**Background**

Hire firms, building contractors and workshops need three-phase power where the grid is missing or fails. They want an open-frame diesel generator set that stands in a plant room or under a roof, and that their own fitters can reach from all sides. It works in dust and wind-blown rain, often for a full shift at full load. Users plug in tools directly, or a fitter connects one site cable.

**Goals**

- 60 kVA at power factor 0.8, 230/400 V, 50 Hz.
- At least 8 hours at full load on its own fuel.
- Outlets: one 32 A and two 16 A five-pole CEE sockets, four 230 V 16 A sockets, and a lead with a 32 A five-pole coupler.
- Full output also through one site cable of 5 x 25 mm², with M8 lugs and an M63 gland.
- Controls and emergency stop between 1.0 and 1.7 m above the floor.
- Works cost of at most 12,000 euros at 300 sets a year.

**Constraints**

- Bay: 2.6 m long, 1.2 m wide and 2.2 m high, with hung-up cables included.
- Mass: at most 1,200 kg without fuel, oil and coolant.
- Handling: a forklift with tines of 120 x 50 mm, which spread to 1.2 m over their outsides.
- Fingers must be kept from moving parts at the distances of ISO 13857.
- Alternator protected to IP23.
- Drips of fuel and oil must stay in the set. The site provides containment for the whole fuel load.
- Daily checks of oil, coolant and fuel without lifting the set or removing its main parts.

# The design

**What 60 kVA asks of the machine**

The line current is 60,000 / (1.73 x 400) = 87 A. At power factor 0.8 the output is 48 kW. With an estimated 5 kW lost in the alternator, the shaft needs 53 kW. A 59 kW engine leaves 6 kW for fan, pump and charger. At 1500 rpm a four-pole rotor gives 50 Hz, and 59 kW is 375 N m.

I estimate 14 litres of fuel an hour, so 8 hours need 112 litres. The load cases are this torque, a forklift under the full set, and shaking at 25 Hz from rotation and 50 Hz from firing.

**Where the weight and the length go**

| Choice | Taken | Alternative | Why it loses |
|---|---|---|---|
| Skid | One folded tray of 4 mm sheet, about 80 kg | Two 160 mm channels (81 kg) and a 2 mm drip tray (about 34 kg) | 35 kg more, and more welding |
| Fuel | Flat tank inside the tray | 600 x 600 x 310 mm tank on a stand | Puts 94 kg of fuel high up, near the exhaust |
| Alternator | One bearing, rotor carried by the flywheel | Two bearings and a flexible coupling | Would fit the bay, but costs a bearing, a coupling and alignment |
| Silencer | Lying over engine and alternator | Standing on its riser | Reaches about 2.18 m, which uses up the headroom |
| Radiator | On arms bolted to the engine | On the skid | The engine would move on its mounts against the fan's opening |

The engine, alternator, radiator and exhaust form one unit of about 770 kg. It stands on four rubber mounts rated 300 kg each. The mounts sit at x = -540 and 438 mm and carry about 192 kg each on average. The load on the worst-placed mount has still to be worked out from the unit's centre of mass.

**Joining the rotor to the flywheel**

Engine and alternator meet at standard faces, an SAE 3 housing and an SAE 11.5 flywheel. Three spring-steel discs, each 1.2 mm thick, drive the rotor through eight M10 bolts on a 333.4 mm circle. Each bolt transmits 375 / (0.167 x 8) = 281 N. The discs let the rotor follow small errors of line.

At the hub's keyway the shaft keeps 54.5 mm, and 16 x 375 / (π x 0.0545³) gives 12 MPa. This is the steady stress only. Whether C45 and the key bear the peak torque of a short circuit, with the keyway's notch, must be worked out before release. The 6309 bearing at the far end can float 2 mm for heat.

**Getting heat and current out**

A shaft fan draws air through the windings. An estimated 0.22 m³/s takes 5 kW away at a rise of 5000 / (1.2 x 1005 x 0.22) = 19 K. The stator wire carries 87 / (2 x 5 x 1.54) = 5.6 A/mm², which needs that air.

Copper bars of 20 x 3 mm carry the current to a 100 A breaker. At a 10.5 mm stud hole they keep 28.5 mm², or 3.1 A/mm². Four M8 load terminals below the breaker take the site cable. Their laminate support has a channel for each bar, and its walls part the phases and take the spanner's torque.

An auxiliary winding of 12 turns, beside 56 turns a phase, gives the regulator 230 x 12 / 56 = 49 V. The battery flashes the exciter field at starting, so build-up does not depend on remanence.

**Keeping controls still and in reach**

Two hoops of 30 x 2.5 mm tube stand on the skid, not on the engine. They carry a plywood shelf at 1,232 mm, and its control box puts the emergency stop at 1,307 mm. A rubber bobbin parts the shelf from its stay to the alternator. The sockets hang on a tube carrier at the end of the set, clear of fan and exhaust.

**Air in, fingers out**

Closed sheet round the fan would choke it. The side and top guards are 2.5 mm wires at a pitch of 12 mm, which leaves gaps of 9.5 mm. The bottom guard has slots of at most 8 mm. The front grille can be coarse, because the radiator's core lies between it and the fan.

**What 300 sets a year pays for**

The cost aim decides that the engine is bought complete, since 300 blocks a year would not repay their foundry tools. Stator laminations are different: 210 / 0.5 x 300 = 126,000 a year justify a stamping tool. Most other shapes are cut and folded without tools of their own.

| Pieces | Material | Process and its demand |
|---|---|---|
| Tray, bearers, legs, chassis | mild steel S235 | Laser and brake; holes kept clear of folds |
| Boxes, screens, shroud, sheet guards | steel DC01 | Laser and brake; 1.5 or 2 mm, stiffened by flanges |
| Wire guards | mild steel S235 | Wire bent, resistance-welded at crossings |
| Fuel tank | HDPE | Rotomoulded; even 5 mm wall, large radii |
| Adaptor, end bracket | cast iron | Sand cast; 1.5° draft, 3 mm left for turning |
| Shaft fan | aluminium A356 | Sand cast, turned, balanced |
| Barrel | mild steel S235 | Rolled; seats turned after welding |
| Cores | electrical steel M400-50A | Stamped and stacked |
| Shaft | steel C45 | Turned; seats ground |
| Silencer shell and ends | stainless steel 304 | Rolled; spun |
| Exhaust pipes | mild steel S235 | Bent or cut tube, cross-drilled |
| Terminal board, load support | GPO-3 laminate | Milled |
| Fascia | ASA | Injection moulded |
| Shelf | plywood | Routed |

Also bought are the radiator, battery, mounts, air cleaner, breakers, outlets, socket enclosure, hoses and fasteners.

**Order of assembly**

1. Weld and coat the skid. Lay in tank and battery, then bolt on bearers and mounts.
2. Press the wound stator into its barrel and pin it. Slide in the rotor, then fit end bracket and adaptor.
3. Put the two belt shields behind the pulleys while the front is open. Join alternator and engine, and bolt the discs through the adaptor's air outlets before the screens close them.
4. Fit switchgear and legs, and lower the unit onto its mounts.
5. Slide in the bottom guard. Add radiator, the other guards, hoses, air cleaner and exhaust.
6. Fit hoops, shelf and boxes. Wire, close the covers, fill and load-test.

**Check against the brief**

| Target | Verdict |
|---|---|
| 60 kVA, 50 Hz | To be tested on load; 59 kW against 53 kW plus fan, pump and charger, whose draw is still to be added up |
| 8 h of fuel | To be tested; about 155 usable litres / 14 = 11 h |
| Outlets and coupler lead | Met; seven sockets and one lead |
| Site cable | Met; M8 terminals and a blanked M63 entry |
| Controls 1.0 to 1.7 m | Met by the control box, at 1.26 to 1.45 m; missed by the main, outgoing and socket breakers, which sit below 1.0 m, see point 4 below |
| Bay 2.6 x 1.2 x 2.2 m | Met; about 2.29 x 1.00 x 1.91 m over cable loops and tailpipe |
| 1,200 kg | Met by the estimate of 1,000 kg; to be weighed |
| Forklift | Met in size; pockets at 1,020 mm centres need 1,140 mm over the tines. Lifting the full set is to be tested |
| ISO 13857 | Missed, see below |
| IP23 | To be tested with spray; slots of 8 mm keep out the 12 mm test finger. Dust can enter, so a cleaning interval for the windings has to be set |
| Drips | Missed; end plates 45 mm high close the tray, but drips on the flat bearers can run out over their ends, see point 5 below |
| Daily checks | Met; dipstick, radiator cap and fuel gauge are in the open |
| 12,000 euros | Not costed; served by the bought engine, folded sheet and plywood shelf. Bought parts, material and labour must be added up |

The guard is the main shortfall. Gaps of 9.5 mm ask for 80 mm to fan and belt, but the fan's tips run 50 mm behind the side guards and 26 mm under the top guard, and the belt runs 34 mm behind the far guard. A 23 mm gap also stays under the near guard's return. I drew the short distances for airflow and a short cooling pack, but that does not excuse them; they stay a miss until the wires lie closer, see point 1 below. The 23 mm gap needs closing too. Both must be settled before sale.

The silencer stands on the turbocharger's riser and one rod, without bellows. That saves a stand, but it may sway at 17 to 24 Hz, close to the 25 Hz of rotation. This is an estimate still to be tested, and its clamps and the rod's weld need a look at each service. The G10 slot wedges limit how hot the winding may run, so a heat run must confirm them. The tray does not hold a full tank's content.

**What has to change next**

These changes aren't yet in the model that follows. All five points hold up its release.

1. Weld the wires of the side and top guards at a pitch of 10 mm. Gaps of 10 - 2.5 = 7.5 mm need only 20 mm to fan and belt, but pass a little less air, so cooling must be tested at full load.
2. Lengthen the near guard's return downwards until at most 8 mm stays open under it.
3. Brace the silencer with a second stay to the alternator. Its stiffness has to be worked out, so that the sway keeps clear of 25 and 50 Hz and the hot shell can still lengthen.
4. Ask the buyer whether the breakers may stay this low. If not, all of them must move above 1.0 m.
5. Weld upstands across the ends of both bearers and along their edges over the rails, so that drips can only fall into the tray.

design.py (build123d, millimetres) builds the pieces and their assembly, and ends with product, the parts list, where each made piece names the folder of its shop programs. Part 1 of 9:

FILE: design.py
"""Open-frame diesel generator set, 60 kVA, 230/400 V, 50 Hz. Pieces that occur once are drawn in the set's own frame."""
from functools import cache
from math import acos, asin, atan2, ceil, copysign, cos, degrees, hypot, pi, radians, sin, sqrt, tan

from build123d import *


def polar(radius, angle, centre=(0, 0)):
    return (centre[0] + radius * cos(radians(angle)), centre[1] + radius * sin(radians(angle)))


AXIS_Z = 650  # crankshaft and rotor, which turn clockwise as seen from the radiator
AXIS = (0, AXIS_Z)
SIDES = (-1, 1)

# Materials
STEEL, SHEET_STEEL, GALVANISED, STAINLESS = "mild steel S235", "steel DC01", "galvanised steel DX51D", "stainless steel 304"
IRON, ALLOY, FORGED, HARDENED = "cast iron", "aluminium A356", "alloy steel 42CrMo4", "case-hardening steel 16MnCr5"
CORE_STEEL, WINDING, COPPER, ARAMID = "electrical steel M400-50A", "copper winding", "copper ETP", "aramid paper"
G10, GRP, GPO, CONDUCTOR = "G10 laminate", "pultruded GRP", "GPO-3 laminate", "aluminium 1350"

# Skid
SKID_LENGTH, SKID_WIDTH, RAIL_Z, LIP_Z = 2150, 780, 290, 255
TRAY_Y, FLOOR_Z, TRAY_T = 306, 104, 4  # inside of webs and floor
FOOT_X, FOOT_Y, FOOT_SOLE, FOOT_LEAN, FOOT_T = 510, 355, 178, 24, 5
BUND_X, TRAY_DRAIN, DRAIN_BOSS = 1044, (-1000, -190), (30, 14, 14)  # a welded socket under the floor: outside, thread, length
FRONT_BEARER, REAR_BEARER = BEARERS = [(-540, 225, 330), (438, 190, 385)]  # x, y of the mounts, top
BEARER_WIDTH, BEARER_BOLT, RAIL_BOLT_Y = 120, 82, 342
MOUNT_HEIGHT, MOUNT_PITCH, MOUNT_THREAD = 40, 132, 32
LEG_T, ARM_T, SOLE_T = 12, 8, 8  # engine legs, radiator arms, alternator foot
EARTH_BOLTS = [(1045, 185), (1045, 225)]
LEG_BOND_Z = 455
BEARER_BOND_Y, FOOT_BOND = 345, (340, 470)  # studs of the earth straps
TANK_X, TANK_Y, TANK_TOP, TANK_WALL, NECK_D, NECK_Z = (-782, 1032), TRAY_Y - 6, RAIL_Z - 5, 5, 60, RAIL_Z + 44
STOP_X, STOP_HEIGHT, TANK_PAD = TANK_X[0] - 10, 150, (30, 500, 7)  # the tank has room to swell, and foam strips under the bearers hold it down
TANK_FLUTES, FLUTE_RAMP, DRAIN, DRAIN_HEAD = (-160, 0, 160), 60, (-400, 235), 18
BOSS_FLANGE, BOSS_WALL, NECK_SPIGOT, SEAL_T = 3, 4, 50, 1.5  # spin-welded bosses
FITTING_Z = TANK_TOP + BOSS_FLANGE + SEAL_T
HOSE_D, HOSE_BORE = 15, 7.5  # stretched over nipples of 8
HOSE_DROP, HOSE_ASIDE, HOSE_TIES = [Vector(-312, -196, 740), Vector(-384, -190, 560), Vector(-378, -150, 365)], Vector(15.1, 0, -2.7), (0.2, 0.8, 1.52)  # where feed and return run side by side
FILLER, GAUGE, SENDER, UNIONS, UNION_Z = (975, -200), (15, -216), (170, -110), [(-144, -224), (-46, -224)], 335
BATTERY_X, BATTERY_Y, BATTERY_TOP = (STOP_X - TRAY_T - 175, STOP_X - TRAY_T), (-110, 168), FLOOR_Z + 173
BATTERY_POSTS = [(-845, -82), (-845, 140)]  # minus, plus
BATTERY_CLAMPS = [(sum(BATTERY_X) / 2, BATTERY_Y[0] - 23), (sum(BATTERY_X) / 2, BATTERY_Y[1] + 23), (BATTERY_X[0] - 23, sum(BATTERY_Y) / 2)]
WELD_STUD, STUD_FLANGE = (8, 16), (9, 1)  # the clamps stand on studs, so that nothing pierces the floor
HOOP_X, HOOP_BOLT = (655, 955), 36

# Engine
BORE, STROKE, ROD_LENGTH, PISTON_HEIGHT = 104, 132, 195, 61
CYLINDER_PITCH, BORE_FOOT = 120, 739  # the bores run on into the bulkheads, clear of the skirts
CYLINDER_X = [-500 + CYLINDER_PITCH * k for k in range(4)]
MAIN_X = [CYLINDER_X[0] + CYLINDER_PITCH * (k - 0.5) for k in range(5)]
FIRES_AT = [0, 540, 180, 360]  # crank degrees, order 1-3-4-2
MAIN_D, CRANKPIN_D, WRIST_D, CAM_D, SHELL_T = 83, 69, 38, 54, 2.5
BULKHEAD, MAIN_CAP, MAIN_BOLT_Y, ROD_CAP, ROD_BOLT_Y = 28, (74, 54), 59, (51.5, 20), 43.5  # a cap's half width and height
SHELL_SPLIT = 0.25  # relief at a half shell's ends, without their crush and tang
THRUST_X, THRUST_D, THRUST_SEAT = MAIN_X[3], 108, 12
THRUST_RINGS = [THRUST_X + s * (THRUST_SEAT + SHELL_T / 2) for s in SIDES]
RING_GROOVES, PISTON_RING, WRIST_LENGTH, WRIST_CLIP = (26, 36, 47), (4, 3), 84, (41, 1.5)
BLOCK_X = (-575, -65)
PAN_Z, DECK_Z, HEAD_Z, COVER_Z = 580, 973, 1068, 1152
GASKET_T, HEAD_BOLT_Z, HEAD_BOLT, MAIN_BOLT, ROD_BOLT, FLYWHEEL_BOLT = 1.5, HEAD_Z - 12, (14, 120), (14, 85), (10, 42), (12, 50)
HEAD_BOLTS, WATER_HOLES = [(x, s * 76) for x in MAIN_X for s in SIDES], [(x, s * 38) for x in MAIN_X[1:-1] for s in SIDES]
GEAR_MODULE, CRANK_TEETH, CAM_TEETH, GEAR_X = 2.5, 38, 76, (-53, -28)
CAM_ANGLE, PUMP_ANGLE = 127, 132  # of the lines of centres, from +y
CAM = polar(GEAR_MODULE * (CRANK_TEETH + CAM_TEETH) / 2, CAM_ANGLE, AXIS)
PUMP = polar(GEAR_MODULE * CAM_TEETH, PUMP_ANGLE, CAM)
CAM_BASE, CAM_NOSE, CAM_FLANK, CAM_LIFT, VALVE_LASH = 18, 4, 82, 7, 0.25  # three radii of a lobe
NOSE_REACH, FLANK_REACH = CAM_BASE + CAM_LIFT - CAM_NOSE, CAM_FLANK - CAM_BASE  # of their centres from the camshaft's
CAM_OPENS = degrees(acos(((CAM_FLANK - CAM_NOSE) ** 2 - FLANK_REACH ** 2 - NOSE_REACH ** 2) / (2 * FLANK_REACH * NOSE_REACH)))
TAPPET_GALLERY, TAPPET_WAIST = (CAM[0] + 9, 815), (24, 36)  # oil for the rockers rises through tappets and pushrods
VALVE_OFFSET, ROCKER, SPRING_LENGTH = 24, (-50, 1126), 40
VALVES = [(x + s * VALVE_OFFSET, fires + 360 - s * 110) for x, fires in zip(CYLINDER_X, FIRES_AT) for s in (-1, 1)]  # x, crank angle of full lift
VALVE_SEAT, GUIDE_D, GUIDE_Z, STEM_D, SPRING_TOP, PUSHROD_SEAT = (46, 9), 14, (1030, HEAD_Z + 12), 8, HEAD_Z + SPRING_LENGTH, 54
FLYWHEEL_X, FLYWHEEL_D, FLYWHEEL_CIRCLE, RING_GEAR_X = (12, 38), 376, 74, (25, 41)  # its web
FRONT_SEAL, REAR_SEAL = (-607, 68, 50), (-7, 134, 110)  # x, outside and shaft
LIP_STRETCH = 0.12  # of a shaft seal's section, by which the shaft opens its lip
SAE_X, SAE_BORE, SAE_CIRCLE, SAE_RIM = 100, 409.6, 428.6, 452  # SAE 3 housing
DISC_X, DISC_D, DISC_CIRCLE = SAE_X - 39.6, 352.4, 333.4  # SAE 11.5 flywheel
STARTER = polar(210, 10, AXIS)
COOLANT_SWITCH, FUSE_ANGLE, FUSE_REACH = (-130, 85, 890), 140, 44
FAN_Z, FAN_D = 930, 420
BELT_X = (-644, -616)
STUB_BEARING, SPINDLE_D = (47, 20, 26), 12  # of fan and idler; of the water pump
CRANK_WHEEL, IDLER_WHEEL, PUMP_WHEEL, CHARGER_WHEEL, FAN_WHEEL = WHEELS = [(*AXIS, 75), (112, 690, 28), (135, 770, 45), (190, 905, 32), (0, FAN_Z, 56)]  # y, z, radius, as the belt runs
BELT_T, TENSIONER = 4, (102, 622)  # its idler presses on the back of the slack span
LEG_PAD_Y, LEG_BOLTS = 180, [(-566, 678), (-566, 617), (-521, 600)]
EXHAUST_Y, TURBO_Z, RISER_X, CLAMP_Z, EXHAUST_D = 265, 1175, -478, 1265, 80
HEATER, CROSSOVER_Z = (-288, -165), 1193
TURBO, TURBO_X, TURBO_BUSHES, TURBO_OIL_X = (EXHAUST_Y, TURBO_Z), (-372, -294, -230, -128), (-290, -246), -245  # faces of the three housings
FILTER, FILTER_D, FILTER_Z, LIFT_PUMP = (-469, -205), 86, (808, 942), (-389, -172)
ECCENTRIC_X, ECCENTRIC_D, ECCENTRIC, LIFT_LEVER, LIFT_FLOOR, LIFT_PISTON_Z = CYLINDER_X[1], 33.5, 1.5, ((CAM[0] + LIFT_PUMP[1]) / 2, 832), 840, 856
LIFT_VALVES = [(*polar(8, a, LIFT_PUMP), z) for a, z in ((-45, 876), (135, 872))]  # suction, delivery
CAM_RING_X, CAM_RING_R, PLUNGER_LIFT, ROLLER_D, METERING_X, DISCHARGE_X, GOVERNOR_X = -174, 27, 2, 10, -191, -232, (-160, -126)  # inside the injection pump
HYDRAULIC_X, VANE_X, LINER_R, LINER_OFFSET, VANE_T = (-246, -186), (-258, -246), 13.5, 2.3, 3
PUMP_OUTLETS, SOLENOID_X, ADVANCE_Z, LEAK_OFF = (27, (135, 45, 225, 315)), -144, PUMP[1] - 68, 143.5  # radius and angles of cylinders 1 to 4
LINE_CLAMPS = [(-414, -400, -227, -208, 1069, 1101), (-302, -281, -267, -216, 1003, 1015), (-207, -193, -150, -136, 1086, 1116)]
OIL_PUMP_X, OIL_LOBES, OIL_OFFSET, LOBE_CIRCLE, LOBE_R, OIL_RING_D = (BLOCK_X[0] - 16, BLOCK_X[0]), 9, 3.5, 48, 12, 108  # gerotor on the crank's nose
OIL_RING, OIL_SUCTION, OIL_DELIVERY, OIL_FEED_Z, GALLERY, RELIEF_Z = (0, AXIS_Z - OIL_OFFSET), (-118, 598), (110, 690), 742, (68, 800), (615, 655, 680)
COOLER, COOLER_Y, COOLER_ROOM, COOLER_PORTS, COOLER_Z, RISER_Y = (-452, -250, 825, 940), 96, (-420, -340, 845, 920), (-403, -357), 882, 82
OIL_FILTER, OIL_FILTER_D, OIL_FILTER_Z, JET, DRAIN_PUMP = (-330, 190), 93, (725, 860), (-32, 63), (-420, 182)
TURBO_FEED, TURBO_DRAIN = (MAIN_X[2], 134), (-262, 122, 760)  # where their pipes meet filter head and block
OIL_CAP, BREATHER, DIPSTICK = (-492, -22), (-462, 18), (-410, 660)
BREATHER_D, BREATHER_BORE, BREATHER_END = 12, 10, (BREATHER[0], 174, 560)  # it ends in the open beside the sump
THERMOSTAT, COOLANT_INLET, COOLANT_D = (-556, 122), (218, 745), 38
THERMOSTAT_DEPTH, THERMOSTAT_LIFT, THERMOSTAT_FOOT = 28, 8, 990
BYPASS, BYPASS_D, BYPASS_BORE = (Vector(-568, 118, THERMOSTAT_FOOT), Vector(-568, PUMP_WHEEL[0], 824)), 13, 11  # from under the thermostat to the pump's eye
AIR_PAD_X, AIR_PAD_Y, AIR_BRACKET_BOLTS = 26, (-125, 10), [(-85, 958), (-12, 958)]
AIR_PAD_EDGE, GEAR_CASE_SLOPE = [(50, 840), (4, 975)], [(268, 735), (60, 850), (-125, 1020)]
STAY_BOLT = (63, 1050)  # y and z on the head's front face
RATING_PLATE = ((-42, 900), 34, 76)  # middle, width and height, on the gear case

# Alternator
STOCK, DRAFT, CAST_FILLET = 3, 1.5, 3  # on the sand castings
ADAPTOR_X, FLANGE_T, SCREEN_Y, SCREEN_Z, HOOD_Z = 235, 14, 227, (490, 816), 880
ADAPTOR_BORE, ADAPTOR_WALL, SAE_SPIGOT, SPIGOT_RELIEF = 380, 10, 6, 8
SCREEN_SCREWS = [(x, z) for x in (SAE_X + FLANGE_T / 2, ADAPTOR_X - FLANGE_T / 2) for z in (503, 801)]
SCREW_DEPTH = 13  # of the M5 threads in the castings
BARREL_D, BARREL_T, BARREL_START, BARREL_END = 392, 8, ADAPTOR_X - 4, 600
STATOR_D, FRONT_SPIGOT, REAR_SPIGOT = 380, 390, 381
LEAD_X, LEAD_ANGLE, LEAD_WINDOW = 551, 118, (46, 84)  # where the stator's leads leave the barrel
RING_D, RING_T, RING_CIRCLE, SADDLE_Y = 437, 14, 417, 150
CORE_X, STATOR_BORE, AIR_GAP, LAMINATION = (305, 515), 250, 1.2, 0.5
STATOR_SLOTS, STATOR_SLOT, LINER_T, WEDGE, OVERHANG, HEAD_R = 48, [(126.5, 4.4), (152, 6.1)], 0.3, (8, 2), 5, 168  # a slot's radius and half width at mouth and floor
POLES, POLE_WIDTH, POLE_ROOT, SHOE_WIDTH, SHOE_R, CORE_SEAT = 4, 78, 53, 138, 98, 70
POLE_LINER_T, FORMER_T, COIL_BUILD, BRACE = 0.5, 8, 26, (32, 4)
DAMPER_D, DAMPER_R, DAMPER_ANGLES, DAMPER_T = 8, 115.5, (-22, -11, 0, 11, 22), 3
HUB_SEAT, FAN_SEAT, COLLAR_D, CARRIER_SEAT, EXCITER_SEAT, HUB_CIRCLE, DISC_T, DISCS = 60, 65, 78, 60, 55, 120, 1.2, 3
HUB_X, HUB_END, HUB_D, HUB_FLANGE, HUB_NECK, PRESSURE_T = DISC_X + DISCS * DISC_T, 136, 148, 22, 96, 6
SHAFT_FAN_X, SHAFT_FAN_D, BLADES, AIR_BAFFLE = (167, BARREL_START - 4), 356, 12, (256, 3)  # the baffle's eye and thickness
STATOR_PIN, PIN_X, PIN_ANGLES, PIN_GROOVE = (12, 16), 460, (67.5, 112.5), 8  # two pins through the barrel key the core against a short circuit's torque
PLATE_X, RECTIFIER_X, RECTIFIER_D, RECTIFIER_NECK = 620, (630, 640, 652), 170, 84  # a spanner reaches the diodes through the end bracket's air inlets
DIODES, DIODE_LEADS, PLATE_SCREWS, PLATE_TERMINALS = (62, (-52, 0, 52)), (67, (-31, 21, 31)), (52, (-26, 26)), (58, (-76, 76))  # radius and angles on a diode plate
EXCITER_X, EXCITER_D, EXCITER_BORE, EXCITER_GAP, EXCITER_POLES, EXCITER_SLOTS, EXCITER_HEAD = (670, 715), 230, 161, 0.6, 8, 24, 24
EXCITER_SLOT, EXCITER_WEDGE = (60, 78, 7), (6.4, 1.5)  # a slot's inner and outer radius and width
EXCITER_POLE, EXCITER_SHOE, EXCITER_COIL_R, EXCITER_BUILD, EXCITER_FORMER = 26, 42, (83, 100), 9, 4
BEARING_X, BEARING, PRESS = 746, (45, 100, 25), 0.06  # bearing 6309; interference of pressed seats
BEARING_STOP = BEARING_X + BEARING[2] + 2  # the bearing floats by 2
SHAFT_X, CIRCLIP_GROOVE = (DISC_X - PRESSURE_T, BEARING_X + 32), (42.5, 1.85)  # groove to DIN 471
DISC_SPACER, DISC_THREAD = (18, 10.5, 6), 26  # lifts each bolt's head out of the flywheel's recess, for the spanner
PILOT_D, DISC_PLAY = 50, 0.05  # the shaft's nose centres the rotor in the discs, and these lie in the flywheel's recess
KEYS, KEY, KEY_DEPTHS = [(100, HUB_SEAT), (sum(SHAFT_FAN_X) / 2 - 2, FAN_SEAT), (410, CORE_SEAT), (694, EXCITER_SEAT)], (14, 9, 40), (5.5, 3.8)  # x and seat; DIN 6885 A

# Terminal box
SHEET = 1.5
BOX_X, BOX_Y, BOX_Z = (402, 787), 220, (641, 1046)
PANEL_SCREWS = [(x, z) for x in (BOX_X[0] + 15, BOX_X[1] - 15) for z in (730, 870, 1005)]
SADDLE_SCREWS = [(x, AXIS_Z) for x in (464, 608, 737)]
LID_SCREWS = [(x, y) for x in (BOX_X[0] + 15, BOX_X[1] - 15) for y in (-170, 0, 170)]
BRACKET_RING, BRACKET_END, BRACKET_BORE = BARREL_END + 16, BOX_X[1] - SHEET, 356
INLET_ARC, INLET_SLOT = (183, 357), (42, 8)
INLET_SLOTS = [(x, 270 + 3.6 * k) for x in (643, 692, 741) for k in range(-22, 23)]
INLET_SCREWS = [(x, a) for x in (BARREL_END + 8, BRACKET_END - 7) for a in (190, 270, 350)]
LUG_X, LUG_BOLT = (272, 284), (30, 891)
FRONT_GLAND = (68, 985)
BOX_GLANDS = [(180, 830), (180, 905)]  # y and z in the rear panel
CHASSIS_Z, CHASSIS_T, WALL_Y, POST_D, SPACER = 875, 3, 135, 20, (16, 3.5)
BOARD_Z, BOARD_T, BOARD_SIZE, HEAD_SLOT, STUD_HOLE = CHASSIS_Z + CHASSIS_T, 15, (170, 44), (116, 16.4, 7), 10.2
MAIN, MAIN_SIZE, MAIN_NOSE, MAIN_PITCH, MAIN_TERMINAL, MAIN_PAD, MAIN_THREAD = (497, 950), (120, 130, 81), (112, 45), 30, 55, 24, 18  # main breaker
MAIN_HANDLE, MAIN_THROW = 14, 18  # the handle stands at off
MAIN_SCREWS = [(MAIN[0] + a * MAIN_PITCH, MAIN[1] + b * 34) for a in SIDES for b in SIDES]
STUDS = [(MAIN[0] + MAIN_PITCH * (k - 1.5), 0) for k in range(4)]  # L1, L2, L3, N
BOARD_POSTS, CHASSIS_POSTS, REAR_POST = [(MAIN[0] + s * 73, 0) for s in SIDES], [(MAIN[0] + s * 73, 98) for s in SIDES], (SADDLE_SCREWS[2][0], 0)
BAR, BAR_Z, BAR_Y, BAR_TOP, BAR_TAPS = (20, 3), BOARD_Z + BOARD_T + 10.4, 114, 1027, (975, 1000)  # the bars lie on a washer and a nut
CT_SIZE, CT_FEET = (38, 24, 56), [(-15, -18), (15, 18)]
PHASE_CTS, LEAKAGE_CT = [(x, y) for (x, _), y in zip(STUDS, (46, 92, 46))], (608, 0)
EARTH_STUDS, LUG_T = [(x, 0) for x in (690, 714, 764)], 2  # neutral link, coupler lead, feeder; a cable lug's palm
OUTGOING, OUTGOING_SCREW, OUTGOING_POSTS, RAIL_SPACER = (668, 867), 81, 4, 30  # breakers of feeder and coupler lead
LUG_Z, PAD_Y, OUTGOING_Y = BAR_Z + BAR[1], WALL_Y + MAIN_PAD, WALL_Y + RAIL_SPACER + 7.5
EARTH_TAP = (433, 970)  # in the chassis' wall, for the control box's earth wire
REGULATOR, REGULATOR_SIZE, REGULATOR_Z, PCB_T = (690, -88), (130, 100), CHASSIS_Z + 16, 1.6
REGULATOR_HOLES = [(a * 58, b * 43) for a in SIDES for b in SIDES]
FIELD_TIE = (REGULATOR[0] + 10, REGULATOR[1] - REGULATOR_SIZE[1] / 2 - 8)  # where the field wires pass the chassis' edge
FLAP, FLAP_SEAT, FLAP_HINGE, FLAP_ASIDE = (152, 60, 24), 5, (34, 11), 16  # rain flaps over the breakers' handles
FLAP_SCREWS = [(a * (FLAP[0] / 2 + 6), b * 22) for a in SIDES for b in SIDES]
TAP_FUSE = (12, 46, 15)  # across, long, and its height over the tap
LOAD_Y, LOAD_Z, LOAD_SCREW_Z, LOAD_CRANK_Z = 184, 817, 836, 854  # terminals for a site cable of 5 x 25 mm2 that takes the full load
SUPPORT_Y, SUPPORT_Z, SUPPORT_FLOOR = (WALL_Y + RAIL_SPACER, WALL_Y + RAIL_SPACER + 40), (784, 883, 950), (802, 846)  # their insulating support
SUPPORT_CHANNEL, SUPPORT_R, SUPPORT_WELL, SUPPORT_SEAT, NUT_WELL = BAR[0] + 0.6, 6.5, 11, 5, 13.5
SUPPORT_SCREWS = [(MAIN[0] + s * 72, z) for s in SIDES for z in (898, 938)]
CABLE_HOOD_X, CABLE_HOOD_Y, CABLE_HOOD_Z, HOOD_T = (430, 570), BOX_Y + 104, (666, 876), 2  # room to spread that cable's cores
SITE_GLAND, SITE_HOLE, SITE_EARTH = (sum(CABLE_HOOD_X) / 2, BOX_Y + 48), 63.3, (545, 12)  # gland hole M63; x and angle of the earth boss on the barrel
CABLE_LID_Y = CABLE_HOOD_Y - 10
CABLE_LID_SCREWS = [(CABLE_LID_Y - 14, z) for z in (CABLE_HOOD_Z[0] + 30, CABLE_HOOD_Z[1] - 30)]
CHASSIS_X, WING_FLANGE, GUSSET, GUSSET_X = (407, 642), 30, 95, (408, 584, 637)  # ribs against the engine's shaking

# Cooling pack
RADIATOR_X, RADIATOR_Y, RADIATOR_Z = (-910, -826), 253, (644, 700, 1160, 1222)
CHEEK_X, CHEEK_T, GUARD_T = -930, 2, 2
CRADLE_Z, CRADLE_X, PADS = 587, -913, [(-862, -205), (-862, 205)]
SHROUD_X, SHROUD_Z = -775, (698, 1162)
SHROUD_BOLTS, CHEEK_BOLT, EAR_BOLTS = [(-806, z) for z in (734, 938, 1142)], (-872, 722), [(-896, 1196), (-852, 1196)]
GUARD_ROD, GUARD_WIRE, WIRE_PITCH = 4, 2.5, 12  # the guards' carrying wires, and the close ones that are welded across them
WIRE_BEND, WIRE_LAP, WIRE_CHAMFER = WIRE_PITCH / 2, (GUARD_ROD + GUARD_WIRE) / 2, 0.3
GUARD_Y, GUARD_BOLT_Y = RADIATOR_Y + CHEEK_T + SHEET + GUARD_ROD / 2, 240  # the side guards' frames lie on the shroud
GRILLE_BOLTS, HOOD_BOLTS = [(s * GUARD_BOLT_Y, z) for s in SIDES for z in (735, 1145)], [(-800, s * GUARD_BOLT_Y) for s in SIDES]
GUARD_X, GUARD_STEP, GUARD_SLOPE, GUARD_FOOT = -607, 1030, (-720, -662), 690
STEP_BOLTS, FLOOR_BOLTS = [(-632, s * GUARD_BOLT_Y) for s in SIDES], [(x, s * GUARD_BOLT_Y) for s in SIDES for x in (-762, -632)]
GUARD_TAB, GUARD_TABS = (24, 31), [(*p, z) for places, z in ((STEP_BOLTS, GUARD_STEP), (FLOOR_BOLTS, GUARD_FOOT)) for p in places]
UPRIGHT_X, UPRIGHT_FOOT = [-770 + WIRE_PITCH * k for k in range(14)], 678
LEVEL_X, LEVEL_Z, SHORT_WIRE, SHORT_WIRE_AT = (-778, GUARD_X - 1), (778, 880, 982), 105, (-797, 1088)
RETURN_Y, RETURN_Z = [WIRE_PITCH * k - GUARD_Y for k in range(1, 9)], (720, 868, 1016)  # the near guard turns in towards the block
GRILLE_WIRE, GRILLE_Z, GRILLE_LEVELS, RIBS = 2 * RADIATOR_Y, (712, 1168), 14, 5
FLOOR_SLOT, FLOOR_WEB = 8, 3  # ISO 13857 asks 20 between such a slot and what moves
PULLEY_WELL, WELL_Z = (-674, -90, 152), 560  # front, sides and floor of the guard under the crank pulley
HOSE_OPENING, EDGE_TRIM = [(-830, 121), (-727, 121, 50), (-684, 164, 45), (-684, 214, 28), (-731, 214, 30), (-767, 179, 20), (-830, 179)], (3, 5, 1.5)  # 10 clear of the bottom hose; the trim's nose, grip and lips
SHIELD_X, SHIELD_Y, SHIELD_SEAM, SHIELD_LIP, SHIELD_THREAD = BLOCK_X[0] - 24, (-152, 260), 889, 11, 12  # two sheets on the front cover close the guard behind the belt
SHIELD_BOLTS, PUMP_SHIELD_BOLTS = [(-112, 730), (-88, 850), (92, 992)], [(56, 862), (226, 808), (166, 620)]
SHIELD_EARS = [((25, 940, 22), SHIELD_BOLTS[2]), ((160, 785, 18), PUMP_SHIELD_BOLTS[1]), ((122, 620, 16), PUMP_SHIELD_BOLTS[2])]  # root and tip, on the front cover
EAR_X, STAY_TOP, STAY_D, HOOK_R, STAY_BEND, BUSH = -788, (230, 1233), 8, 9, 16, 16
EYE = [HOOK_R] * 3
TOP_NECK, BOTTOM_NECK, NECK_X, RADIATOR_CAP, DRAIN_COCK = (-101, 1196), (150, 670), (-700, -776), (-865, 0), (-225, 656)
OVERFLOW_D, OVERFLOW_ANGLE, OVERFLOW_TIES = 14, 205, (974, 954)  # the hose lies on the near guard, in ties that slant from its third upright
TOP_SLEEVE = 104  # the top hose's length on the radiator's neck
CAP_SEAT, CAP_RIM, CAP_DISC = RADIATOR_Z[3] + 2, RADIATOR_Z[3] + 22, 3  # the valve shuts the neck below its overflow

# Intake and exhaust
CLEANER, CLEANER_D, CLEANER_Y, BAND_Y, BRACKET_Z = (62, 1147), 210, (-278, -195, 100), -90, 1024
AIR_INLET, AIR_HOSE_D = (114, 33), 70
SILENCER_X, SILENCER_Z, SILENCER_D, BAFFLE_X = (-285, 500), 1490, 208, (-40, 260)
SILENCER, FLANGE_D, CLAMP_BOLT = (EXHAUST_Y, SILENCER_Z), 108, 64
EXHAUST_WALL, PORT_D, FLANGE_RING = 3, 12, 8
VEE_ANGLE, VEE_ROOT, VEE_GASKET, VEE_SPIGOT = 20, 47, 2, 74  # the clamp wedges two coned flanges onto their gasket
INLET_Z = CLAMP_Z + VEE_GASKET / 2 + FLANGE_RING
ELBOW_R, END_LIP, END_CORNER, SLEEVE_TUBE = 80, 12, 3, (88.9, 4, 40)  # the tube across, its wall, its length
TAIL_X, TAIL_Z, TAIL_D, TAIL_END = 637, SILENCER_Z + ELBOW_R, 74, (-112, 1835)
TAIL_PITCH, TAIL_LAP, TAIL_STEP, TAIL_FERRULE = 12, 8, 1.5, 18  # the wound strip, and the sleeve on its free end
TAIL_JOINT = [TAIL_Z + t for t in (0, 6, 8, 13)]  # faces of the flange, the gasket and the hose's flange
TAIL_BOLTS = [(TAIL_X + a * 43, EXHAUST_Y + b * 43) for a in SIDES for b in SIDES]

# Stand and control box
HOOP_D, HOOP_WALL, HOOP_BEND, HOOP_FOOT_T = 30, 2.5, 95, 6
SHELF_X, SHELF_Y, SHELF_Z = (322, 974), (-174, 130), (1214, 1232)
HOOP_Z = SHELF_Z[0] - HOOP_D / 2
CARRIER_D, CARRIER_WALL, CARRIER_Y, GRIP_D, GRIP_BORE = 22, 2, 120, 32, 21.2
CARRIER_END = (1184, 630)  # x and z of its two tips
GRIP_Z = SHELF_Z[0] - HOOP_D - GRIP_D / 2
GRIP_Y = 52  # steel spacers beside the grip take the bolts' force
CROSSBAR_BOLTS, CROSSBAR_T, CROSSBAR_WIDTH = [(s * CARRIER_Y, -410) for s in SIDES], 3, 35  # on the socket box's axes
BOBBIN_D, BOBBIN_Z, BOBBIN_THREAD = 30, SHELF_Z[0] - 30, 11  # keeps the engine's shaking from the shelf
SHELF_BOLTS, GRIP_BOLTS, SHELF_STAY_BOLT = [(HOOP_X[0], y) for y in (-80, 70)], [(HOOP_X[1], s * 62) for s in SIDES], (385, 14)
CASE_X, CASE_Y, CASE_Z = (465, 937), (-172, 118), (SHELF_Z[1], 1515)
CASE_FLANGE, VISOR, EAVES, DRIP_LAP, COVER_SEAL = 26, 16, 7, 25, (460, 12, 3)  # the roof overhangs the front, and its drip edge laps the back; foam strips under it
CASE_RIM_Z = CASE_Z[1] - SHEET - 2  # the roof squeezes the strips by a third
FRONT_BOLTS = [(x, CASE_Y[0] + 18) for x in (CASE_X[0] + 22, sum(CASE_X) / 2 + 18, CASE_X[1] - 22)]  # hold the front while the cover is off
COVER_SCREWS = [(y - s * 16, z) for y, s in zip(CASE_Y, SIDES) for z in (CASE_Z[0] + 16, CASE_Z[1] - 30)]
FASCIA, FASCIA_SIZE, FASCIA_T, POST_LENGTH = (600, 1370), (210, 152), 3, 14
FASCIA_POSTS = [(FASCIA[0] + a * 82, FASCIA[1] + b * 55) for a in SIDES for b in SIDES]
FASCIA_CUTOUT, FASCIA_RIB, FASCIA_SEAL, FOIL_T = (184, 128), 2, 2, 0.25
FASCIA_Y = CASE_Y[0] - 0.7 * FASCIA_SEAL  # its screws squeeze the seal between fascia and case
PCB_Y, MOULD_DRAFT, MOULD_FILLET = CASE_Y[0] + POST_LENGTH, 1.5, 1
DISPLAY, DISPLAY_SIZE = (582, 1398), (78, 28)
LAMPS, LAMP_SIZE = [(530 + 11.25 * k, 1323) for k in range(12)], (7, 11)
CONTROLLER_SIZE, BACK_SIZE, BACK_Y, BACK_WALL = (178, 122), (196, 140), PCB_Y + 17, 2.5
HEADERS = {"J1": ((-46, -29), (58, 16)), "J2": ((8, -29), (28, 16)), "J3": ((77, 22), (16, 38))}  # middle and opening, seen from behind
OVAL_KEYS = {name: (543 + 25 * k, 1362) for k, name in enumerate(("Start", "Stop", "Auto", "Reset"))}
PANEL_KEYS = {**OVAL_KEYS, **{name: polar(15, 90 * k, (660, DISPLAY[1])) for k, name in enumerate(("Enter", "Up", "Cancel", "Down"))}, "Transfer": (651, 1359)}
KEY_KINDS = {"Start": ["Start"], "Stop": ["Stop"], "Mode": ["Auto", "Reset"], "Round": [name for name in PANEL_KEYS if name not in OVAL_KEYS]}
KEY_D, KEY_OVAL, KEY_PEG = 16, 5, 4.5  # an oval cap is so much longer; locating pegs of a 12 mm tactile switch
MODULE, BREAKER_ROW, KEY_SWITCH, STOP_BUTTON, STOP_TRAVEL = 17.6, (816, 1417), (755, 1302), (864, 1307), 5
RAIL_Y, CONTROL_RAIL_SCREW = CASE_Y[0] + 46, 98  # front face of the DIN rail
BRACKET_WIDTH, BRACKET_T, BRACKET_CHEEK = 228, 2, (18, 84)  # the cheeks' depth at top and foot
BRACKET_BOLTS = [(BREAKER_ROW[0] + s * (BRACKET_WIDTH / 2 - 17), RAIL_Y + v) for s in SIDES for v in (26, 80)]
LOOM_SOCKET, CASE_GLAND = (912, 1305), (800, 1285)
LOOM_INSERT = (27, 70, 16)  # screw terminals inside the case
TERMINAL_ROW, TERMINAL_PITCH, TERMINALS = (745, 1420), 6.2, 14  # on the back wall
DIN_HOOK, DIN_CATCH, END_STOP = 1.5, 1.2, 5.5  # reach behind the lips of a DIN rail; width of a stop

# Socket box: its own x runs across, y up its back, z out of its front
SOCKET_BOX_TOP, SOCKET_BOX_TILT = (884, 0, 1056), 10
SOCKET_BOX = Plane(origin=SOCKET_BOX_TOP, x_dir=(0, 1, 0), z_dir=(cos(radians(SOCKET_BOX_TILT)), 0, sin(radians(SOCKET_BOX_TILT))))
SB_WIDTH, SB_HEIGHT, SB_SEAM, SB_RECESS, SB_FACE, SB_CROWN, SB_WALL = 290, 392, 62, 110, 124, 142, 3
SB_SCREWS, SB_WELL = [(s * 124, y) for s in SIDES for y in (-22, 22 - SB_HEIGHT)], (5.6, 7.2)  # a screw well's radius at floor and mouth
SB_BOLTS = [(s * CARRIER_Y, y) for s in SIDES for y in (-60, -330)]
SB_ROW, SB_RAIL_Z, SB_RAIL_SCREW, SB_GLAND = -118, 62, 124, (70, 32)
SB_FEET, SB_SADDLE = -2, -0.5  # behind the base
SB_BARS, BAR_SEAT, BAR_WAYS, BAR_PITCH, BAR_SCREW = [(-86, -190), (6, -190)], 15.5, 8, 8.5, 40  # neutral and earth
WINDOW_Y, WINDOW_HINGE, SB_STRAP = (-190, -46), (134, 125), -217
SB_CUTOUT, SKIRT_T, SKIRT_ROOM = (13 * MODULE + 2, 46), 1.5, 6  # the window's skirt seals round the breakers
WINDOW_PIN, PIN_BEARING = (4, 5.5), 4.2  # the hinge pins across and their reach into the cover
CATCH, CATCH_D, CATCH_WIDTH = (-138.8, 122), 3, 10  # bead on a tongue of the cover, which clicks 0.5 into the window
RED_OUTLETS, BLUE_OUTLETS = [(-88, -262, 16), (0, -262, 32), (88, -262, 16)], [(x, -348) for x in (-84, -28, 28, 84)]
CEE = {16: (56.1, 48.8, 26.5, 5, 37, 4.9), 32: (63.4, 55.6, 30.3, 6, 45, 6.5)}  # five-pole plug: shroud outside and inside, pin circle, pin, length, key
COUPLER_TOP, COUPLER_WAY = (862, -274, 567), (-0.15, 0.06, 1)


# ---------------------------------------------------------------- Features
# Each works in the open BuildPart or BuildSketch. Sections across X are drawn in (y, z), across Y in (x, z), across Z in (x, y).

ADD, CUT, KEEP = Mode.ADD, Mode.SUBTRACT, Mode.INTERSECT
X, Y, Z = Vector(1, 0, 0), Vector(0, 1, 0), Vector(0, 0, 1)


def across(axis, at):
    return {"X": Plane.YZ.offset(at), "Y": Plane.XZ.offset(-at), "Z": Plane.XY.offset(at)}[axis]


def on(axis, at, centres):
    return [across(axis, at).from_local_coords(c) for c in centres]


def way_of(axis):
    return {"X": X, "Y": Y, "Z": Z}[axis]


def bolt_circle(d, count, start=0, centre=AXIS):
    return [polar(d / 2, start + 360 * k / count, centre) for k in range(count)]


def facing(at, way):
    """The place of a part whose own z points that way."""
    return Plane(origin=at, z_dir=way).location


def rounded_edges(points, radii, closed):
    """Straights and tangent arcs through the corners."""
    points, count, corners = [Vector(p) for p in points], len(points), []
    for k, (p, r) in enumerate(zip(points, radii)):
        if not r or not closed and k in (0, count - 1):
            corners.append((p, None, p))
            continue
        a, b = (points[k - 1] - p).normalized(), (points[(k + 1) % count] - p).normalized()
        half = acos(a.dot(b)) / 2
        corners.append((p + a * (r / tan(half)), p + (a + b).normalized() * (r / sin(half) - r), p + b * (r / tan(half))))
    edges = []
    for k, (start, middle, end) in enumerate(corners):
        if middle is not None:
            edges.append(Edge.make_three_point_arc(start, middle, end))
        if closed or k < count - 1:
            straight = corners[(k + 1) % count][0] - end
            assert straight.dot(points[(k + 1) % count] - points[k]) > -1e-4, f"no room for the bend after {points[k]}"
            if straight.length > 1e-6:
                edges.append(Edge.make_line(end, end + straight))
    return edges


def outline(*corners):
    """A face through corners (u, v) or (u, v, radius)."""
    face = Face(Wire(rounded_edges([c[:2] for c in corners], [c[2] if len(c) > 2 else 0 for c in corners], True)))
    return face if face.normal_at().Z > 0 else -face


def mirrored(*corners):
    """The corners of one half, and those of the other across u = 0."""
    return [*corners, *((-c[0], *c[1:]) for c in reversed(corners) if c[0])]


def rect(u0, u1, v0, v1, r=0):
    return outline((u0, v0, r), (u1, v0, r), (u1, v1, r), (u0, v1, r))


def centred(at, width, height, r=0):
    return rect(at[0] - width / 2, at[0] + width / 2, at[1] - height / 2, at[1] + height / 2, r)


def disc(d, at=(0, 0)):
    return Face(Wire.make_circle(d / 2, Plane.XY.shift_origin(at)))


def wrap(*wheels):
    """The face inside a band drawn round circles (u, v, radius), listed anticlockwise; one with a negative radius presses on it from outside."""
    leaves = [degrees(atan2(b[1] - a[1], b[0] - a[0]) - acos((a[2] - b[2]) / hypot(b[0] - a[0], b[1] - a[1]))) for a, b in zip(wheels, wheels[1:] + wheels[:1])]
    edges = []
    for k, (a, b) in enumerate(zip(wheels, wheels[1:] + wheels[:1])):
        on, off = leaves[k - 1], leaves[k]
        edges.append(Edge.make_three_point_arc(*(polar(a[2], t, a) for t in (on, on + (off - on) % copysign(360, a[2]) / 2, off))))
        edges.append(Edge.make_line(polar(a[2], off, a), polar(b[2], off, b)))
    return Face(Wire(edges))


def folded(points, t, r=None):
    """The section of a sheet of thickness t that lies to the left of the line, with inside bend radius r."""
    r, points = r or t, [Vector(p) for p in points]
    ways = [(b - a).normalized() for a, b in zip(points, points[1:])]
    near, far = [], []
    for p, a, b in zip(points, ways[:1] + ways, ways + ways[-1:]):
        q, turn = p + Z.cross(a + b) * (t / (1 + a.dot(b))), a.cross(b).Z
        near.append((p.X, p.Y, 0 if abs(turn) < 1e-9 else r + t * (turn > 0)))
        far.append((q.X, q.Y, 0 if abs(turn) < 1e-9 else r + t * (turn < 0)))
    return outline(*near, *far[::-1])


def prism(axis, start, end, sections, mode=ADD, draft=0):
    """Extrudes sections along an axis; with draft they narrow towards the end."""
    sections = sections if isinstance(sections, list) else sections.faces()
    sketch = [across(axis, start) * s for s in sections]
    way = way_of(axis) * (1 if end > start else -1)
    extrude([s if s.normal_at().dot(way) > 0 else -s for s in sketch], abs(end - start), way, taper=draft, mode=mode)


def block(x0, x1, y0, y1, z0, z1, mode=ADD, r=0):
    """A box, with all edges rounded by r."""
    solid = Solid.make_box(abs(x1 - x0), abs(y1 - y0), abs(z1 - z0), Plane(origin=(min(x0, x1), min(y0, y1), min(z0, z1))))
    add(solid.fillet(r, solid.edges()) if r else solid, mode=mode)


def boss(axis, start, end, d, *centres, mode=ADD):
    prism(axis, start, end, [disc(d, c) for c in centres or [(0, 0)]], mode)


def holes(axis, start, end, d, *centres):
    boss(axis, start, end, d, *centres, mode=CUT)


def turned(axis, centre, profile, mode=ADD):
    """Revolves a profile of (along, radius) or (along, radius, corner radius) about a line along the axis."""
    origin, way = across(axis, 0).from_local_coords(centre), way_of(axis)
    plane = Plane(origin=origin, x_dir=way, z_dir={"X": Y, "Y": X, "Z": X}[axis])
    revolve(plane * outline(*profile), Axis(origin, way), mode=mode)


def band(x0, x1, r0, r1):
    """The profile of a plain ring."""
    return [(x0, r0), (x1, r0), (x1, r1), (x0, r1)]


def moulded_boss(root, tip, r):
    """The profile of a drafted boss of radius r at its tip, with a fillet into the wall that it stands on."""
    foot, sunk = r + abs(tip - root) * tan(radians(MOULD_DRAFT)), root + (0.5 if root > tip else -0.5)
    return [(tip, 0), (tip, r), (root, foot, MOULD_FILLET), (root, foot + 1.2 * MOULD_FILLET), (sunk, foot + 1.2 * MOULD_FILLET), (sunk, 0)]


def rod(a, b, d):
    a, b = Vector(a), Vector(b)
    return Solid.make_cylinder(d / 2, (b - a).length, Plane(origin=a, z_dir=b - a))


def blind_threads(d, depth, mouths):
    """Tapped holes from (point, way in), drilled three pitches deeper."""
    for size, deep in ((d, depth), (d - PITCH[d], depth + 3 * PITCH[d])):
        add([rod(at - way, at + way * deep, size) for at, way in mouths], mode=CUT)


def bent(points, radius, d, bore=0):
    """Rod or tube through the corners, bent at one centre-line radius or one for each bend."""
    radii = [0, *radius, 0] if isinstance(radius, (list, tuple)) else [radius] * len(points)
    plane = Plane(origin=points[0], z_dir=Vector(points[1]) - Vector(points[0]))
    section = Face(Wire.make_circle(d / 2, plane), [Wire.make_circle(bore / 2, plane)] if bore else [])
    return Solid.sweep(section, Wire(rounded_edges(points, radii, False)))


def pipe(points, radius, d, bore=0, mode=ADD):
    add(bent(points, radius, d, bore), mode=mode)


def drillings(d, *lines):
    add([rod(a, b, d) for a, b in lines], mode=CUT)


def spur(module, teeth, centre, phase, backlash=0.25):
    """An involute wheel of 20 degrees with a tooth at the angle phase."""
    pitch = module * teeth / 2
    base, root, tip = pitch * cos(radians(20)), pitch - 1.25 * module, pitch + module
    involute = lambda r: degrees(tan(acos(min(base / r, 1))) - acos(min(base / r, 1)))
    half = lambda r: 90 / teeth - degrees(backlash / 4 / pitch) + involute(pitch) - involute(r)
    edges = []
    for k in range(teeth):
        a = phase + 360 * k / teeth
        up, down = ([polar(r, a + s * half(r), centre) for r in (root, pitch, tip)[::-s]] for s in SIDES)
        edges += [Edge.make_three_point_arc(*up), Edge.make_line(up[2], down[0]), Edge.make_three_point_arc(*down), Edge.make_line(down[2], polar(root, a + 360 / teeth - half(root), centre))]
    return Face(Wire(edges))


def hexagon(af, at=(0, 0)):
    return outline(*(polar(af / sqrt(3), 60 * k, at) for k in range(6)))


def steps(first, last, count):
    return [first + (last - first) * k / (count - 1) for k in range(count)]


# ---------------------------------------------------------------- Standard parts

HEX = {4: (7, 2.8, 3.2), 5: (8, 3.5, 4.7), 6: (10, 4, 5.2), 8: (13, 5.3, 6.8), 10: (16, 6.4, 8.4), 12: (18, 7.5, 10.8)}  # across flats, head, nut
CLEAR = {4: 4.5, 5: 5.5, 6: 6.6, 8: 9, 10: 11, 12: 13.5}
PITCH = {3: 0.5, 4: 0.7, 5: 0.8, 6: 1, 8: 1.25, 10: 1.5, 12: 1.75}
WASHER = {8: (16, 8.4, 1.6), 10: (20, 10.5, 2)}  # outside, bore, thick
THICK_WASHER = (21, 8.4, 4)  # DIN 7349 M8
WIDE_WASHER = {6: (18, 6.4, 1.6)}  # ISO 7093
PLAIN_SPACER = {6: (14, 6.6, 5)}
NYLOC_HEIGHT = {6: 7, 8: 9.2}
SPRING_WASHER = {8: (18, 8.4, 2), 10: (23, 10.5, 2.5)}  # DIN 6796, pressed flat
LUG_BARREL = {6: (5.5, 3.5, 10), 16: (8.5, 5.5, 16), 25: (10, 7, 18), 50: (14, 10, 22)}  # by mm2: outside, bore, length
LUG_HOLE = {8: 8.4, 10: 10.5}
CLINCH = {6: (8.7, 0.9, 11, 4), 8: (10.5, 1.4, 12.7, 5.5), 10: (14, 2.2, 17.4, 7.5)}  # hole, shank, body across, high
CLINCH_HOLE, STANDOFF_D = {d: sizes[0] for d, sizes in CLINCH.items()}, 7.1
PAN = {2.9: (5.5, 2.4), 4: (8, 3.1), 4.2: (8, 3.5), 4.8: (9.1, 4), 5: (9.5, 3.7)}  # head across, high


@cache
def make_bolt(d, length):
    with BuildPart() as part:
        prism("Z", 0, HEX[d][1], hexagon(HEX[d][0]))
        boss("Z", -length, 0, d)
    return part.part


@cache
def make_nut(d):
    with BuildPart() as part:
        prism("Z", 0, HEX[d][2], hexagon(HEX[d][0]))
        holes("Z", 0, HEX[d][2], d)
    return part.part


@cache
def make_nyloc_nut(d):
    with BuildPart() as part:
        prism("Z", 0, HEX[d][2], hexagon(HEX[d][0]))
        boss("Z", 0, NYLOC_HEIGHT[d], HEX[d][0] - 1)
        holes("Z", 0, NYLOC_HEIGHT[d], d)
    return part.part


@cache
def make_clinch_nut(d):
    hole, shank, body, high = CLINCH[d]
    with BuildPart() as part:
        turned("Z", (0, 0), [(-shank, d / 2), (-shank, hole / 2), (0, hole / 2), (0, body / 2), (high, body / 2), (high, d / 2)])
    return part.part


@cache
def make_screw(d, length):  # pan head with its crown as a chamfer
    head, high = PAN[d]
    with BuildPart() as part:
        turned("Z", (0, 0), [(-length, 0), (-length, d / 2), (0, d / 2), (0, head / 2), (2 * high / 3, head / 2), (high, (head - high) / 2), (high, 0)])
        for w, h in ((d / 2, 0.5), (0.5, d / 2)):  # cross recess
            block(-w, w, -h, h, high / 2, high, CUT)
    return part.part


@cache
def make_ring(d, bore, length):
    """Washers, spacers, bearing rings and coil springs."""
    with BuildPart() as part:
        boss("Z", 0, length, d)
        holes("Z", 0, length, bore)
    return part.part


def make_tube(d, wall, length):
    return make_ring(d, d - 2 * wall, length)


def lug_mouth(mm2, stud):
    return Vector(stud + 6 + LUG_BARREL[mm2][2], 0, LUG_BARREL[mm2][0] / 2 + 0.5)

@cache
def make_cable_lug(mm2, stud):
    (d, bore, _), mouth = LUG_BARREL[mm2], lug_mouth(mm2, stud)
    with BuildPart() as part:
        prism("Z", 0, LUG_T, wrap((0, 0, stud), (stud + 5, 0, d / 2)))
        turned("X", (0, mouth.Z), [(stud + 4, 0), (stud + 4, d / 2 - 1.5), (stud + 6, d / 2), (mouth.X, d / 2), (mouth.X, 0)])
        holes("X", mouth.X - 2, mouth.X, bore, (0, mouth.Z))  # the crimped strands fill the rest
        holes("Z", 0, LUG_T, LUG_HOLE[stud])
    return part.part


@cache
def make_hose_clip(d):
    with BuildPart() as part:
        boss("Z", -6, 6, d + 1.2)  # DIN 3017 band 12 x 0.6
        boss("X", -8, 8, 7, (d / 2 + 3.7, 0))
        holes("X", -8, 7.4, 5.8, (d / 2 + 3.7, 0))  # pressed housing without its worm
        holes("Z", -6, 6, d)
    return part.part


def clip_eye(d):
    return (d / 2 + 11, d / 2 + 2)


@cache
def make_loom_clip(d):  # DIN 3016 with rubber lining
    with BuildPart() as part:
        boss("Y", -7.5, 7.5, d + 4, clip_eye(d))
        prism("Z", 0, 2, outline((-7.5, -7.5, 6), (clip_eye(d)[0], -7.5), (clip_eye(d)[0], 7.5), (-7.5, 7.5, 6)))
        holes("Y", -7.5, 7.5, d, clip_eye(d))
        holes("Z", 0, 2, CLEAR[6])
    return part.part


# ---------------------------------------------------------------- Skid, tank and battery


def bearer_bolts():
    return [(x + a * BEARER_BOLT, b * RAIL_BOLT_Y) for x, _, _ in BEARERS for a in SIDES for b in SIDES]


def hoop_bolts():
    return [(x + a * HOOP_BOLT, b * RAIL_BOLT_Y) for x in HOOP_X for a in SIDES for b in SIDES]


def mount_bolts(bearer):
    return [(bearer[0], a * bearer[1] + b * MOUNT_PITCH / 2) for a in SIDES for b in SIDES]


def make_tray():
    end, edge = SKID_LENGTH / 2, SKID_WIDTH / 2
    with BuildPart() as part:
        prism("X", -end, end, folded(mirrored((edge, LIP_Z), (edge, RAIL_Z), (TRAY_Y, RAIL_Z), (TRAY_Y, FLOOR_Z)), TRAY_T))
        for s in SIDES:  # raked ends
            prism("Y", -TRAY_Y - 20, TRAY_Y + 20, outline((s * end, LIP_Z), (s * (end - 20), FLOOR_Z + 12), (s * (end - 20), 0), (s * end, 0)), CUT)
        holes("Z", LIP_Z, RAIL_Z, CLINCH_HOLE[10], *bearer_bolts())
        holes("Z", LIP_Z, RAIL_Z, CLINCH_HOLE[8], *hoop_bolts())
        holes("Z", FLOOR_Z - TRAY_T, FLOOR_Z, DRAIN_BOSS[1] + 2, TRAY_DRAIN)
        prism("Z", LIP_Z, RAIL_Z, [wrap((x - 8, s * RAIL_BOLT_Y, 5), (x + 8, s * RAIL_BOLT_Y, 5)) for x in (-660, -340, 725, 795, 880) for s in SIDES], CUT)
        holes("Y", -TRAY_Y - 20, TRAY_Y + 20, CLEAR[10], *EARTH_BOLTS)
    return part.part


@cache
def make_fork_foot():
    def on_wall(z):
        z -= FOOT_T * sin(radians(FOOT_LEAN))
        return (FOOT_SOLE / 2 + z * tan(radians(FOOT_LEAN)), z)

    def section(z):
        return folded(mirrored(on_wall(z), (FOOT_SOLE / 2, 0))[::-1], FOOT_T, 6)

    with BuildPart() as part:
        prism("Y", -FOOT_Y, FOOT_Y, section(FLOOR_Z - TRAY_T))
        for s in SIDES:  # ears up the tray's webs
            prism("Y", s * (TRAY_Y + TRAY_T), s * FOOT_Y, section(RAIL_Z - 9))
        holes("Z", 0, FOOT_T, 18, *[(0, s * (FOOT_Y - 30)) for s in SIDES])
    return part.part


@cache
def make_bund_plate():
    with BuildPart() as part:
        prism("X", -TRAY_T / 2, TRAY_T / 2, outline(*mirrored((TRAY_Y, FLOOR_Z, TRAY_T), (TRAY_Y, FLOOR_Z + 45))))
    return part.part


def bearer(which):
    x, _, top = which
    with BuildPart() as part:
        half = BEARER_WIDTH / 2
        hat = mirrored((half + 42, RAIL_Z + TRAY_T), (half, RAIL_Z + TRAY_T), (half, top))
        prism("Y", 6 - SKID_WIDTH / 2, SKID_WIDTH / 2 - 6, folded([(x + u, z) for u, z in hat], TRAY_T))
        holes("Z", RAIL_Z, top, CLEAR[10], *bearer_bolts())
        holes("Z", RAIL_Z, top, CLINCH_HOLE[8], *mount_bolts(which))
        holes("Z", RAIL_Z, top, CLEAR[8], (x, BEARER_BOND_Y))
    return part.part


def make_front_bearer():
    return bearer(FRONT_BEARER)


def make_rear_bearer():
    return bearer(REAR_BEARER)


@cache
def make_mount():
    with BuildPart() as part:
        prism("Z", 0, 3, wrap((0, -MOUNT_PITCH / 2, 14), (0, 0, 48), (0, MOUNT_PITCH / 2, 14), (0, 0, 48)))
        turned("Z", (0, 0), [(3, 0), (3, 43), (14, 40), (14, 52), (32, 51, 12), (MOUNT_HEIGHT, 26), (MOUNT_HEIGHT, 0)])
        holes("Z", 0, 3, CLEAR[8], *[(0, s * MOUNT_PITCH / 2) for s in SIDES])
        holes("Z", MOUNT_HEIGHT - MOUNT_THREAD, MOUNT_HEIGHT, 12)
    return part.part


def leg(side, drilled=True):
    x, y, top = FRONT_BEARER
    sole = top + MOUNT_HEIGHT
    line = [(side * LEG_PAD_Y, 700), (side * LEG_PAD_Y, sole), (side * (y + 34), sole)]
    with BuildPart() as part:
        prism("X", -590, -490, folded([(u + side * ARM_T * (k < 2), z) for k, (u, z) in enumerate(line)][::side], LEG_T, 12))
        prism("Y", -300, 300, outline((x - 36, sole), (x + 32, sole), (x + 32, 560), (-502, 580), (-502, 620, 12), (-548, 698, 10), (-584, 698, 10), (-584, 595), (x - 36, 560)), KEEP)
        holes("Y", -300, 300, CLEAR[12], *LEG_BOLTS)
        holes("Y", -300, 300, CLEAR[8], (x, LEG_BOND_Z))  # for the earth strap
        if drilled:
            holes("Z", sole, sole + LEG_T, CLEAR[12], (x, side * y))
    return part.part


def make_near_leg():
    return leg(-1)


def make_far_leg():
    return leg(1)


def tank_body(t):
    """The tank's shape at a depth t under its skin."""
    x0, x1 = TANK_X[0] + 70, TANK_X[1] - 70
    with BuildPart() as part:
        block(TANK_X[0] + t, TANK_X[1] - t, t - TANK_Y, TANK_Y - t, FLOOR_Z + t, TANK_TOP - t, r=24 - t)
        block(-220 - t, 350 + t, -70 - t, 90 + t, 200 - t, 400, CUT, r=45 + t)  # drip well
        for y in TANK_FLUTES:
            turned("X", (y, FLOOR_Z - 14), [(x0, 0), (x0, 12 + t), (x0 + FLUTE_RAMP, 24 + t), (x1 - FLUTE_RAMP, 24 + t), (x1, 12 + t), (x1, 0)], CUT)
        top = part.faces().filter_by(Plane.XY).filter_by_position(Axis.Z, TANK_TOP - t - 1, TANK_TOP - t + 1)[0]
        fillet(top.inner_wires().sort_by(SortBy.LENGTH)[-1].edges(), 12 - t)
    return part.part


def tank_ports():
    """Thread, middle of the hole's mouth and way out of each boss."""
    return [(thread, Vector(*p, TANK_TOP), Z) for thread, places in ((42, [GAUGE, SENDER]), (14, [*UNIONS, DRAIN])) for p in places]


def make_fuel_tank():
    skin, room = tank_body(0), tank_body(TANK_WALL)
    with BuildPart() as part:
        add(skin)
        add(room, mode=CUT)
        holes("Z", TANK_TOP - TANK_WALL, TANK_TOP, NECK_SPIGOT, FILLER)
        add([rod(at, at - way * TANK_WALL, thread + 2 * BOSS_WALL) for thread, at, way in tank_ports()], mode=CUT)
    return part.part


@cache
def make_tank_boss(thread):
    r = thread / 2
    with BuildPart() as part:
        turned("Z", (0, 0), [(-10, r), (-10, r + BOSS_WALL), (0, r + BOSS_WALL), (0, r + 10), (BOSS_FLANGE, r + 10), (BOSS_FLANGE, r)])
    return part.part


def make_filler_neck():
    r, spigot, flange = NECK_D / 2, NECK_SPIGOT / 2, TANK_TOP + BOSS_FLANGE
    with BuildPart() as part:
        turned("Z", FILLER, [(TANK_TOP - 10, spigot - 3), (TANK_TOP - 10, spigot), (TANK_TOP, spigot), (TANK_TOP, r + 5), (flange, r + 5), (flange, r), (NECK_Z, r), (NECK_Z, spigot), (flange, spigot - 3)])
    return part.part


def make_tank_stop():  # parts the battery from the tank; spills pass its lower corners
    with BuildPart() as part:
        prism("X", STOP_X - TRAY_T, STOP_X, outline(*mirrored((TRAY_Y - 20, FLOOR_Z), (TRAY_Y, FLOOR_Z + 20), (TRAY_Y, FLOOR_Z + STOP_HEIGHT))))
    return part.part


@cache
def make_tank_pad():
    with BuildPart() as part:
        prism("Z", 0, TANK_PAD[2], centred((0, 0), *TANK_PAD[:2]))
    return part.part
